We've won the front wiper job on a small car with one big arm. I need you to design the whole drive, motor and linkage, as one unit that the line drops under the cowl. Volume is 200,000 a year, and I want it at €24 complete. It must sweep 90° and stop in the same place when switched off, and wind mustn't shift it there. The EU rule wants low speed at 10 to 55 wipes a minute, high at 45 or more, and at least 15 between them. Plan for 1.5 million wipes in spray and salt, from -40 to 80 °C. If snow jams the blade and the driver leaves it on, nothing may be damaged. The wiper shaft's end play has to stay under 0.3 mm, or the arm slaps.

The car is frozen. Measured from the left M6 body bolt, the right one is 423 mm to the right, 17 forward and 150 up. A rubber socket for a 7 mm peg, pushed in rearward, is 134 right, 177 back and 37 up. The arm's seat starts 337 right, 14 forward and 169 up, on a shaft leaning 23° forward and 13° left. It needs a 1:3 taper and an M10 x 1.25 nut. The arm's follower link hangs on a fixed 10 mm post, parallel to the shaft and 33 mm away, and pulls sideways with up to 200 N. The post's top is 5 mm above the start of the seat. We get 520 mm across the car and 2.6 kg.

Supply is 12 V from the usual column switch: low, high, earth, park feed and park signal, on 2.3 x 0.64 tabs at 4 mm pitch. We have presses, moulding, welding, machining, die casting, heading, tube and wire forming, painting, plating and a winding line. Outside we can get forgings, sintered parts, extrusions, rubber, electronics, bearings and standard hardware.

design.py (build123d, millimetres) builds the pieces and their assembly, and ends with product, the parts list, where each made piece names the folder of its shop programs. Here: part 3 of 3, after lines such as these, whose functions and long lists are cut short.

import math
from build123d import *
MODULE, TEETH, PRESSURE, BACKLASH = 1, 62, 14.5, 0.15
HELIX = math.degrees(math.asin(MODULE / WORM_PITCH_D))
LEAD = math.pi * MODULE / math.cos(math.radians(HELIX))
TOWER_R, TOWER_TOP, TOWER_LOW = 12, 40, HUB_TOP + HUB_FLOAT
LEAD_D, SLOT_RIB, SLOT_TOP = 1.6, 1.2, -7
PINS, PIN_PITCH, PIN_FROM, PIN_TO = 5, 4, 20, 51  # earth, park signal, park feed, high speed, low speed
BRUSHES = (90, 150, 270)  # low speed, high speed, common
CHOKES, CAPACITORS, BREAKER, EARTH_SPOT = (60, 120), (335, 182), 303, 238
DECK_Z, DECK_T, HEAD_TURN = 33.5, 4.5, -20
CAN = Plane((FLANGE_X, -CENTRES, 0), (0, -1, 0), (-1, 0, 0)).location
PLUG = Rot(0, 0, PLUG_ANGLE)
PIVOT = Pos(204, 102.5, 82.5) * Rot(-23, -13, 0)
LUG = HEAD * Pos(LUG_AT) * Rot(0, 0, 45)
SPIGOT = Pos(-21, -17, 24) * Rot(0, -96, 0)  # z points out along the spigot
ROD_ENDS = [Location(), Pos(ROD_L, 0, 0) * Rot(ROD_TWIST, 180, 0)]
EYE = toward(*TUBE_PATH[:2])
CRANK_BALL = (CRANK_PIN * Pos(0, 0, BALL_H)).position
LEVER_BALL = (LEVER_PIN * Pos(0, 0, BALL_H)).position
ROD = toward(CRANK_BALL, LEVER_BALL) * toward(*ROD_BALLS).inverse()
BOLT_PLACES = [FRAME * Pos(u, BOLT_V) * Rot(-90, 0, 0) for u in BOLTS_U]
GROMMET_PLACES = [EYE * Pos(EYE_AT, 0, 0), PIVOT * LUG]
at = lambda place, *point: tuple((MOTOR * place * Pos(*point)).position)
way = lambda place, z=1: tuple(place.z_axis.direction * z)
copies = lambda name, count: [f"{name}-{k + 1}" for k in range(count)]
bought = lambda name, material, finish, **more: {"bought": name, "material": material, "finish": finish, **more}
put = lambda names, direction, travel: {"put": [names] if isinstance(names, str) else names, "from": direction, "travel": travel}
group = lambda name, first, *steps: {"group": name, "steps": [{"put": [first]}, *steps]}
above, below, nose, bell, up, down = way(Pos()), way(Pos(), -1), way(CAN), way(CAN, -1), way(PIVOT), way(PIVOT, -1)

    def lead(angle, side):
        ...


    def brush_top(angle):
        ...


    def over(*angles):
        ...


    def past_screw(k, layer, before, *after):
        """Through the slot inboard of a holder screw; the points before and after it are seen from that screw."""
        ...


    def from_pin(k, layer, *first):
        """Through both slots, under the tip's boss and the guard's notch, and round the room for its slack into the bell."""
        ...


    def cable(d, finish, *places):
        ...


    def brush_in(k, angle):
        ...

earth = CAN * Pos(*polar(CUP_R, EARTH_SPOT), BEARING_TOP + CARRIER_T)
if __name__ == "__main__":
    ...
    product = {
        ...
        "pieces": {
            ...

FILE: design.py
            "Armature core": bought("rotor lamination stack 36.8 x 31, 12 insulated slots", "steel", "steel", grams=135),
            "Armature winding": bought("enamelled copper wire 0.71, in 12 coils of 18 turns: 12 V 50 W, 2900 rpm", "copper", "copper", grams=105),
            "Commutator": bought("moulded hook commutator 20 x 14, 12 bars", "copper", "copper", grams=15),
            "Brush": bought("copper-graphite brush 5 x 7 x 8 with pigtail", "carbon graphite", "black", grams=1),
            "Choke": bought("rod core choke 3 uH 12 A", "copper", "copper", grams=2),
            "Capacitor": bought("suppression capacitor 1 uF 63 V", "plastic", "blue plastic", grams=1),
            "Breaker": bought("bimetal circuit breaker 12 V 8 A, self-resetting", "steel", "nickel", grams=2),
            "Contact rivet": bought("contact rivet 3 x 0.8, shank 1.5 x 1.5, silver-tin oxide face, 25 A peak", "copper", "silver"),
        },
        "bodies": {
            "frame": ["Frame tube-1"],
            "armature": ["Worm shaft-1", "Armature core-1", "Armature winding-1", "Commutator-1", "Bearing inner ring-1",
                         *copies("Bearing circlip", 2)],
            "crank": ["Output shaft-1", "Worm wheel-1", "Wheel rim-1", "Park plate-1", "Output ring-1", "Crank-1", "Crank nut-1", "Ball pin-1"],
            "rod": ["Link rod-1", *copies("Socket", 2), *copies("Boot", 2)],
            "lever": ["Pivot shaft-1", "Pivot ring-1", "Lever-1", "Ball pin-2"],
        },
        "joins": [
            ["Frame tube-1", "Pivot holder-1", "crimp"],
            *[[name, "Pivot holder-1", "press"] for name in ("Follower post-1", "Water shield-1", *copies("Pivot bush", 2))],
            ["Grommet-1", "Frame tube-1", "snap"], ["Grommet-2", "Pivot holder-1", "snap"],
            *[[f"Grommet sleeve-{k}", f"Grommet-{k}", "press"] for k in (1, 2)],
            ["Crank-1", "Output shaft-1", "press"],
            ["Pivot shaft-1", "Lever-1", "stake"], ["Ball pin-2", "Lever-1", "stake"], ["Ball pin-1", "Crank-1", "stake"],
            ["Pivot ring-1", "Pivot shaft-1", "snap"], ["Output ring-1", "Output shaft-1", "press"],
            *[[f"Socket-{k}", "Link rod-1", "overmould"] for k in (1, 2)],
            *[[f"Boot-{k}", f"Socket-{k}", "press"] for k in (1, 2)],
            ["Socket-2", "Ball pin-2", "snap"],
            *[[name, "Gear case-1", "press"] for name in ("Tip bush-1", "Breather cap-1", *copies("Output bush", 2))],
            *[[name, "Gear case-1", "glue"] for name in (*copies("Yoke screw", 2), *copies("Holder screw", 2))],
            *[[f"Motor bolt-{k}", f"Square nut-{k}", "glue"] for k in (1, 2)],
            ["Worm wheel-1", "Output shaft-1", "overmould"], ["Worm wheel-1", "Wheel rim-1", "overmould"],
            ["Park plate-1", "Worm wheel-1", "stake"],
            *[["Cover-1", name, "overmould"] for name in copies("Terminal", PINS)],
            *[[f"Park contact-{k}", f"Terminal-{k}", "solder"] for k in (1, 2, 3)],
            *[["Cover-1", name, "stake"] for name in copies("Park contact", 3)],
            *[[f"Contact rivet-{k}", f"Park contact-{k}", "stake"] for k in (1, 2, 3)],
            ["Cover-1", "Gear case-1", "snap"],
            ["Nose clip-1", "Yoke-1", "press"], ["Nose clip-1", "Nose bush-1", "clamp"],
            *[[name, "Yoke-1", "glue"] for name in copies("Magnet", 2)],
            *[[name, "Worm shaft-1", "press"] for name in ("Armature core-1", "Commutator-1", "Bearing inner ring-1")],
            *[[name, "Worm shaft-1", "snap"] for name in copies("Bearing circlip", 2)],
            ["Armature winding-1", "Armature core-1", "tie"], ["Armature winding-1", "Commutator-1", "weld"],
            ["Brush holder-1", "Brush carrier-1", "stake"],
            *[[name, "Brush holder-1", "glue"] for name in ("Breaker-1", *copies("Capacitor", 2), *copies("Choke", 2))],
        ],
        "joints": [
            {"name": "motor", "type": "hinge", "on": "frame", "moves": "armature", "at": at(CAN), "axis": nose},
            {"name": "crank", "type": "hinge", "on": "frame", "moves": "crank", "at": at(Pos(), 0, 0, TOWER_TOP / 2), "axis": above},
            {"name": "wipe", "type": "hinge", "on": "frame", "moves": "lever", "at": at(PIVOT, 0, 0, DECK_Z), "axis": up},
            {"name": "rod", "type": "ball", "on": "lever", "moves": "rod", "at": at(Pos(LEVER_BALL)),
             "axis": tuple((LEVER_BALL - CRANK_BALL).normalized())},
        ],
        "loops": [{"between": ["rod", "crank"], "type": "ball", "at": at(Pos(CRANK_BALL)), "axis": above}],
        "couples": [{"follows": "crank", "drive": "motor", "ratio": 1 / TEETH, "between": ["Wheel rim-1", "Worm shaft-1"]}],
        "bends": [["Boot-1", "Crank-1"], ["Boot-1", "Ball pin-1"], ["Boot-2", "Lever-1"], ["Boot-2", "Ball pin-2"]],
        "spec": {
            "volts": 12, "watts": 50, "grams": 2300,
            # torques in N mm: the crank's for sizing, and the armature's at stall; low friction at the bronze teeth can give the crank 26000
            "work": [{"drive": "motor", "by": "motor", "out": "crank", "travel": 360 / TEETH, "newtons": 20000, "rated": 850}],
            "loads": [{"joint": "crank", "newton_metres": 20}, {"joint": "wipe", "newton_metres": 28}],
            "mates": [["Pivot shaft-1", "M10x1.25"]],
        },

        "cables": [
            cable(LEAD_D, "blue plastic", *from_pin(4, 0), *past_screw(0, 1, (-5.6, -6.5, -0.6), (-5, 5.2, 1.5), (-4.5, 5.8, 6.5)),
                  lead(CHOKES[0], -1)),
            cable(LEAD_D, "red plastic", *from_pin(3, 1), *past_screw(0, 0, (-4.2, -6.5, -2), (-4, 4.9, -2), (-1.2, 7, 0)), *over(60, 95),
                  lead(CHOKES[1], -1)),
            cable(LEAD_D, "black plastic", *from_pin(0, 2, PLUG * Pos(32, -27, -8), PLUG * Pos(27, -35, -8)), *over(-25), lead(BREAKER, 1)),
            *[cable(1.2, "copper", lead(angle, side), brush_top(brush))
              for angle, side, brush in zip((*CHOKES, BREAKER), (1, 1, -1), BRUSHES)],
            cable(LEAD_D, "blue plastic", lead(CAPACITORS[0], 1), *past_screw(0, 2, (-5, -7, 2.5), (-5.9, 4, 3), (-6.3, 5, 7)), lead(CHOKES[0], 1)),
            cable(0.8, "red plastic", lead(CAPACITORS[1], -1), *over(150), lead(CHOKES[1], 1)),
            cable(0.8, "tin", lead(CAPACITORS[0], -1), lead(BREAKER, 1)),
            cable(LEAD_D, "black plastic", lead(CAPACITORS[1], 1), *past_screw(1, 0, (-5, -4.6, 5.5), (-5, 7.5, -3.5)), earth),
            cable(1.2, "black plastic", lead(BREAKER, 1), *over(290, 255), earth),
        ],
        "order": [
            # pivot and frame
            {"put": ["Pivot holder-1"]},
            put("Pivot bush-1", down, 20), put("Pivot bush-2", up, 25),
            put("Frame tube-1", way(PIVOT * SPIGOT), 40),
            group("spindle", "Lever-1", put("Ball pin-2", down, 15), put("Pivot shaft-1", up, 15),
                  put("Wave washer-1", up, 100), put("Pivot washer-1", up, 100)),
            put("@spindle", down, 100),
            put("Pivot O-ring-1", up, 30), put("Pivot washer-2", up, 30), put("Pivot ring-1", up, 30),
            put("Water shield-1", up, 65), put("Follower post-1", up, 25),
            put("Grommet-1", tuple(-EYE.x_axis.direction), 35), put("Grommet-2", tuple((PIVOT * LUG).x_axis.direction), 30),
            *[put(f"Grommet sleeve-{k + 1}", way(place), 20) for k, place in enumerate(GROMMET_PLACES)],
            # gear motor
            group("brush gear", "Brush carrier-1", put("Brush holder-1", nose, 10),
                  *[step for k, angle in enumerate(BRUSHES) for step in brush_in(k, angle)],
                  put(["Breaker-1", *copies("Capacitor", 2), *copies("Choke", 2)], nose, 15)),
            group("wheel", "Output shaft-1", put("Wheel rim-1", below, 20), put("Worm wheel-1", below, 20), put("Park plate-1", below, 15)),
            # once wound, the armature is skimmed and balanced on its journals; the brush gear goes over the commutator on the bench,
            # where the pigtails can be unhooked
            group("armature", "Worm shaft-1", put("Armature core-1", nose, 60), put("Commutator-1", bell, 95),
                  {"put": ["Armature winding-1"], "in_place": "wound"},
                  put("Bearing circlip-2", bell, 80), put("@brush gear", bell, 95),
                  put(["Bearing inner ring-1", "Bearing outer ring-1"], bell, 80), put("Bearing circlip-1", bell, 75)),
            group("field", "Yoke-1", put("Nose bush-1", bell, 80), put("Nose clip-1", bell, 70), put(copies("Magnet", 2), bell, 60)),
            *[group(f"leaf {k}", f"Park contact-{k}", put(f"Contact rivet-{k}", above, 5)) for k in (1, 2, 3)],
            group("lid", "Terminal-1", put(copies("Terminal", PINS)[1:], above, 10), put("Cover-1", below, 20),
                  *[put(f"@leaf {k}", above, 20) for k in (1, 2, 3)], put("Gasket-1", above, 20)),
            group("gear motor", "Gear case-1",
                  put("Output bush-1", below, 35), put("Output bush-2", above, 20), put("Tip bush-1", nose, 95),
                  put("Breather cap-1", above, 15), put("Yoke O-ring-1", nose, 15),
                  put("@armature", nose, 95), put(copies("Holder screw", 2), nose, 70),
                  put("@field", nose, 90), put(copies("Yoke screw", 2), nose, 25),
                  {"put": ["@wheel"], "path": [(0, 0, -15), (0, 0, -80)], "lead": LEAD * TEETH / math.tan(math.radians(HELIX)), "at": at(Pos())},
                  put("Output O-ring-1", above, 25), put("Output washer-1", above, 25), put("Output ring-1", above, 25),
                  put("@lid", below, 40), put(copies("Square nut", 2), above, 25)),
            put("@gear motor", way(BOLT_PLACES[0], -1), 100), put(copies("Motor bolt", 2), way(BOLT_PLACES[0]), 35),
            # crank and link
            group("crank arm", "Crank-1", put("Ball pin-1", above, 15)),
            put("@crank arm", above, 25), put("Crank nut-1", above, 15),
            group("link", "Link rod-1", *[put(f"Socket-{k + 1}", way(ROD * end), 20) for k, end in enumerate(ROD_ENDS)],
                  *[put(f"Boot-{k + 1}", way(ROD * end, -1), 15) for k, end in enumerate(ROD_ENDS)]),
            {"put": ["@link"], "turn": {"at": at(Pos(LEVER_BALL)), "axis": tuple(ROD.y_axis.direction), "angle": 8},
             "path": [tuple(Vector(down) * 15), (0, -80, 40)]},
        ],
        # it runs the way that presses the ball bearing on its shoulder in the case and trails the park contacts
        "show": [{"move": {"motor": -5 * 360 * TEETH}, "seconds": 6.4, "steady": True}],
    }
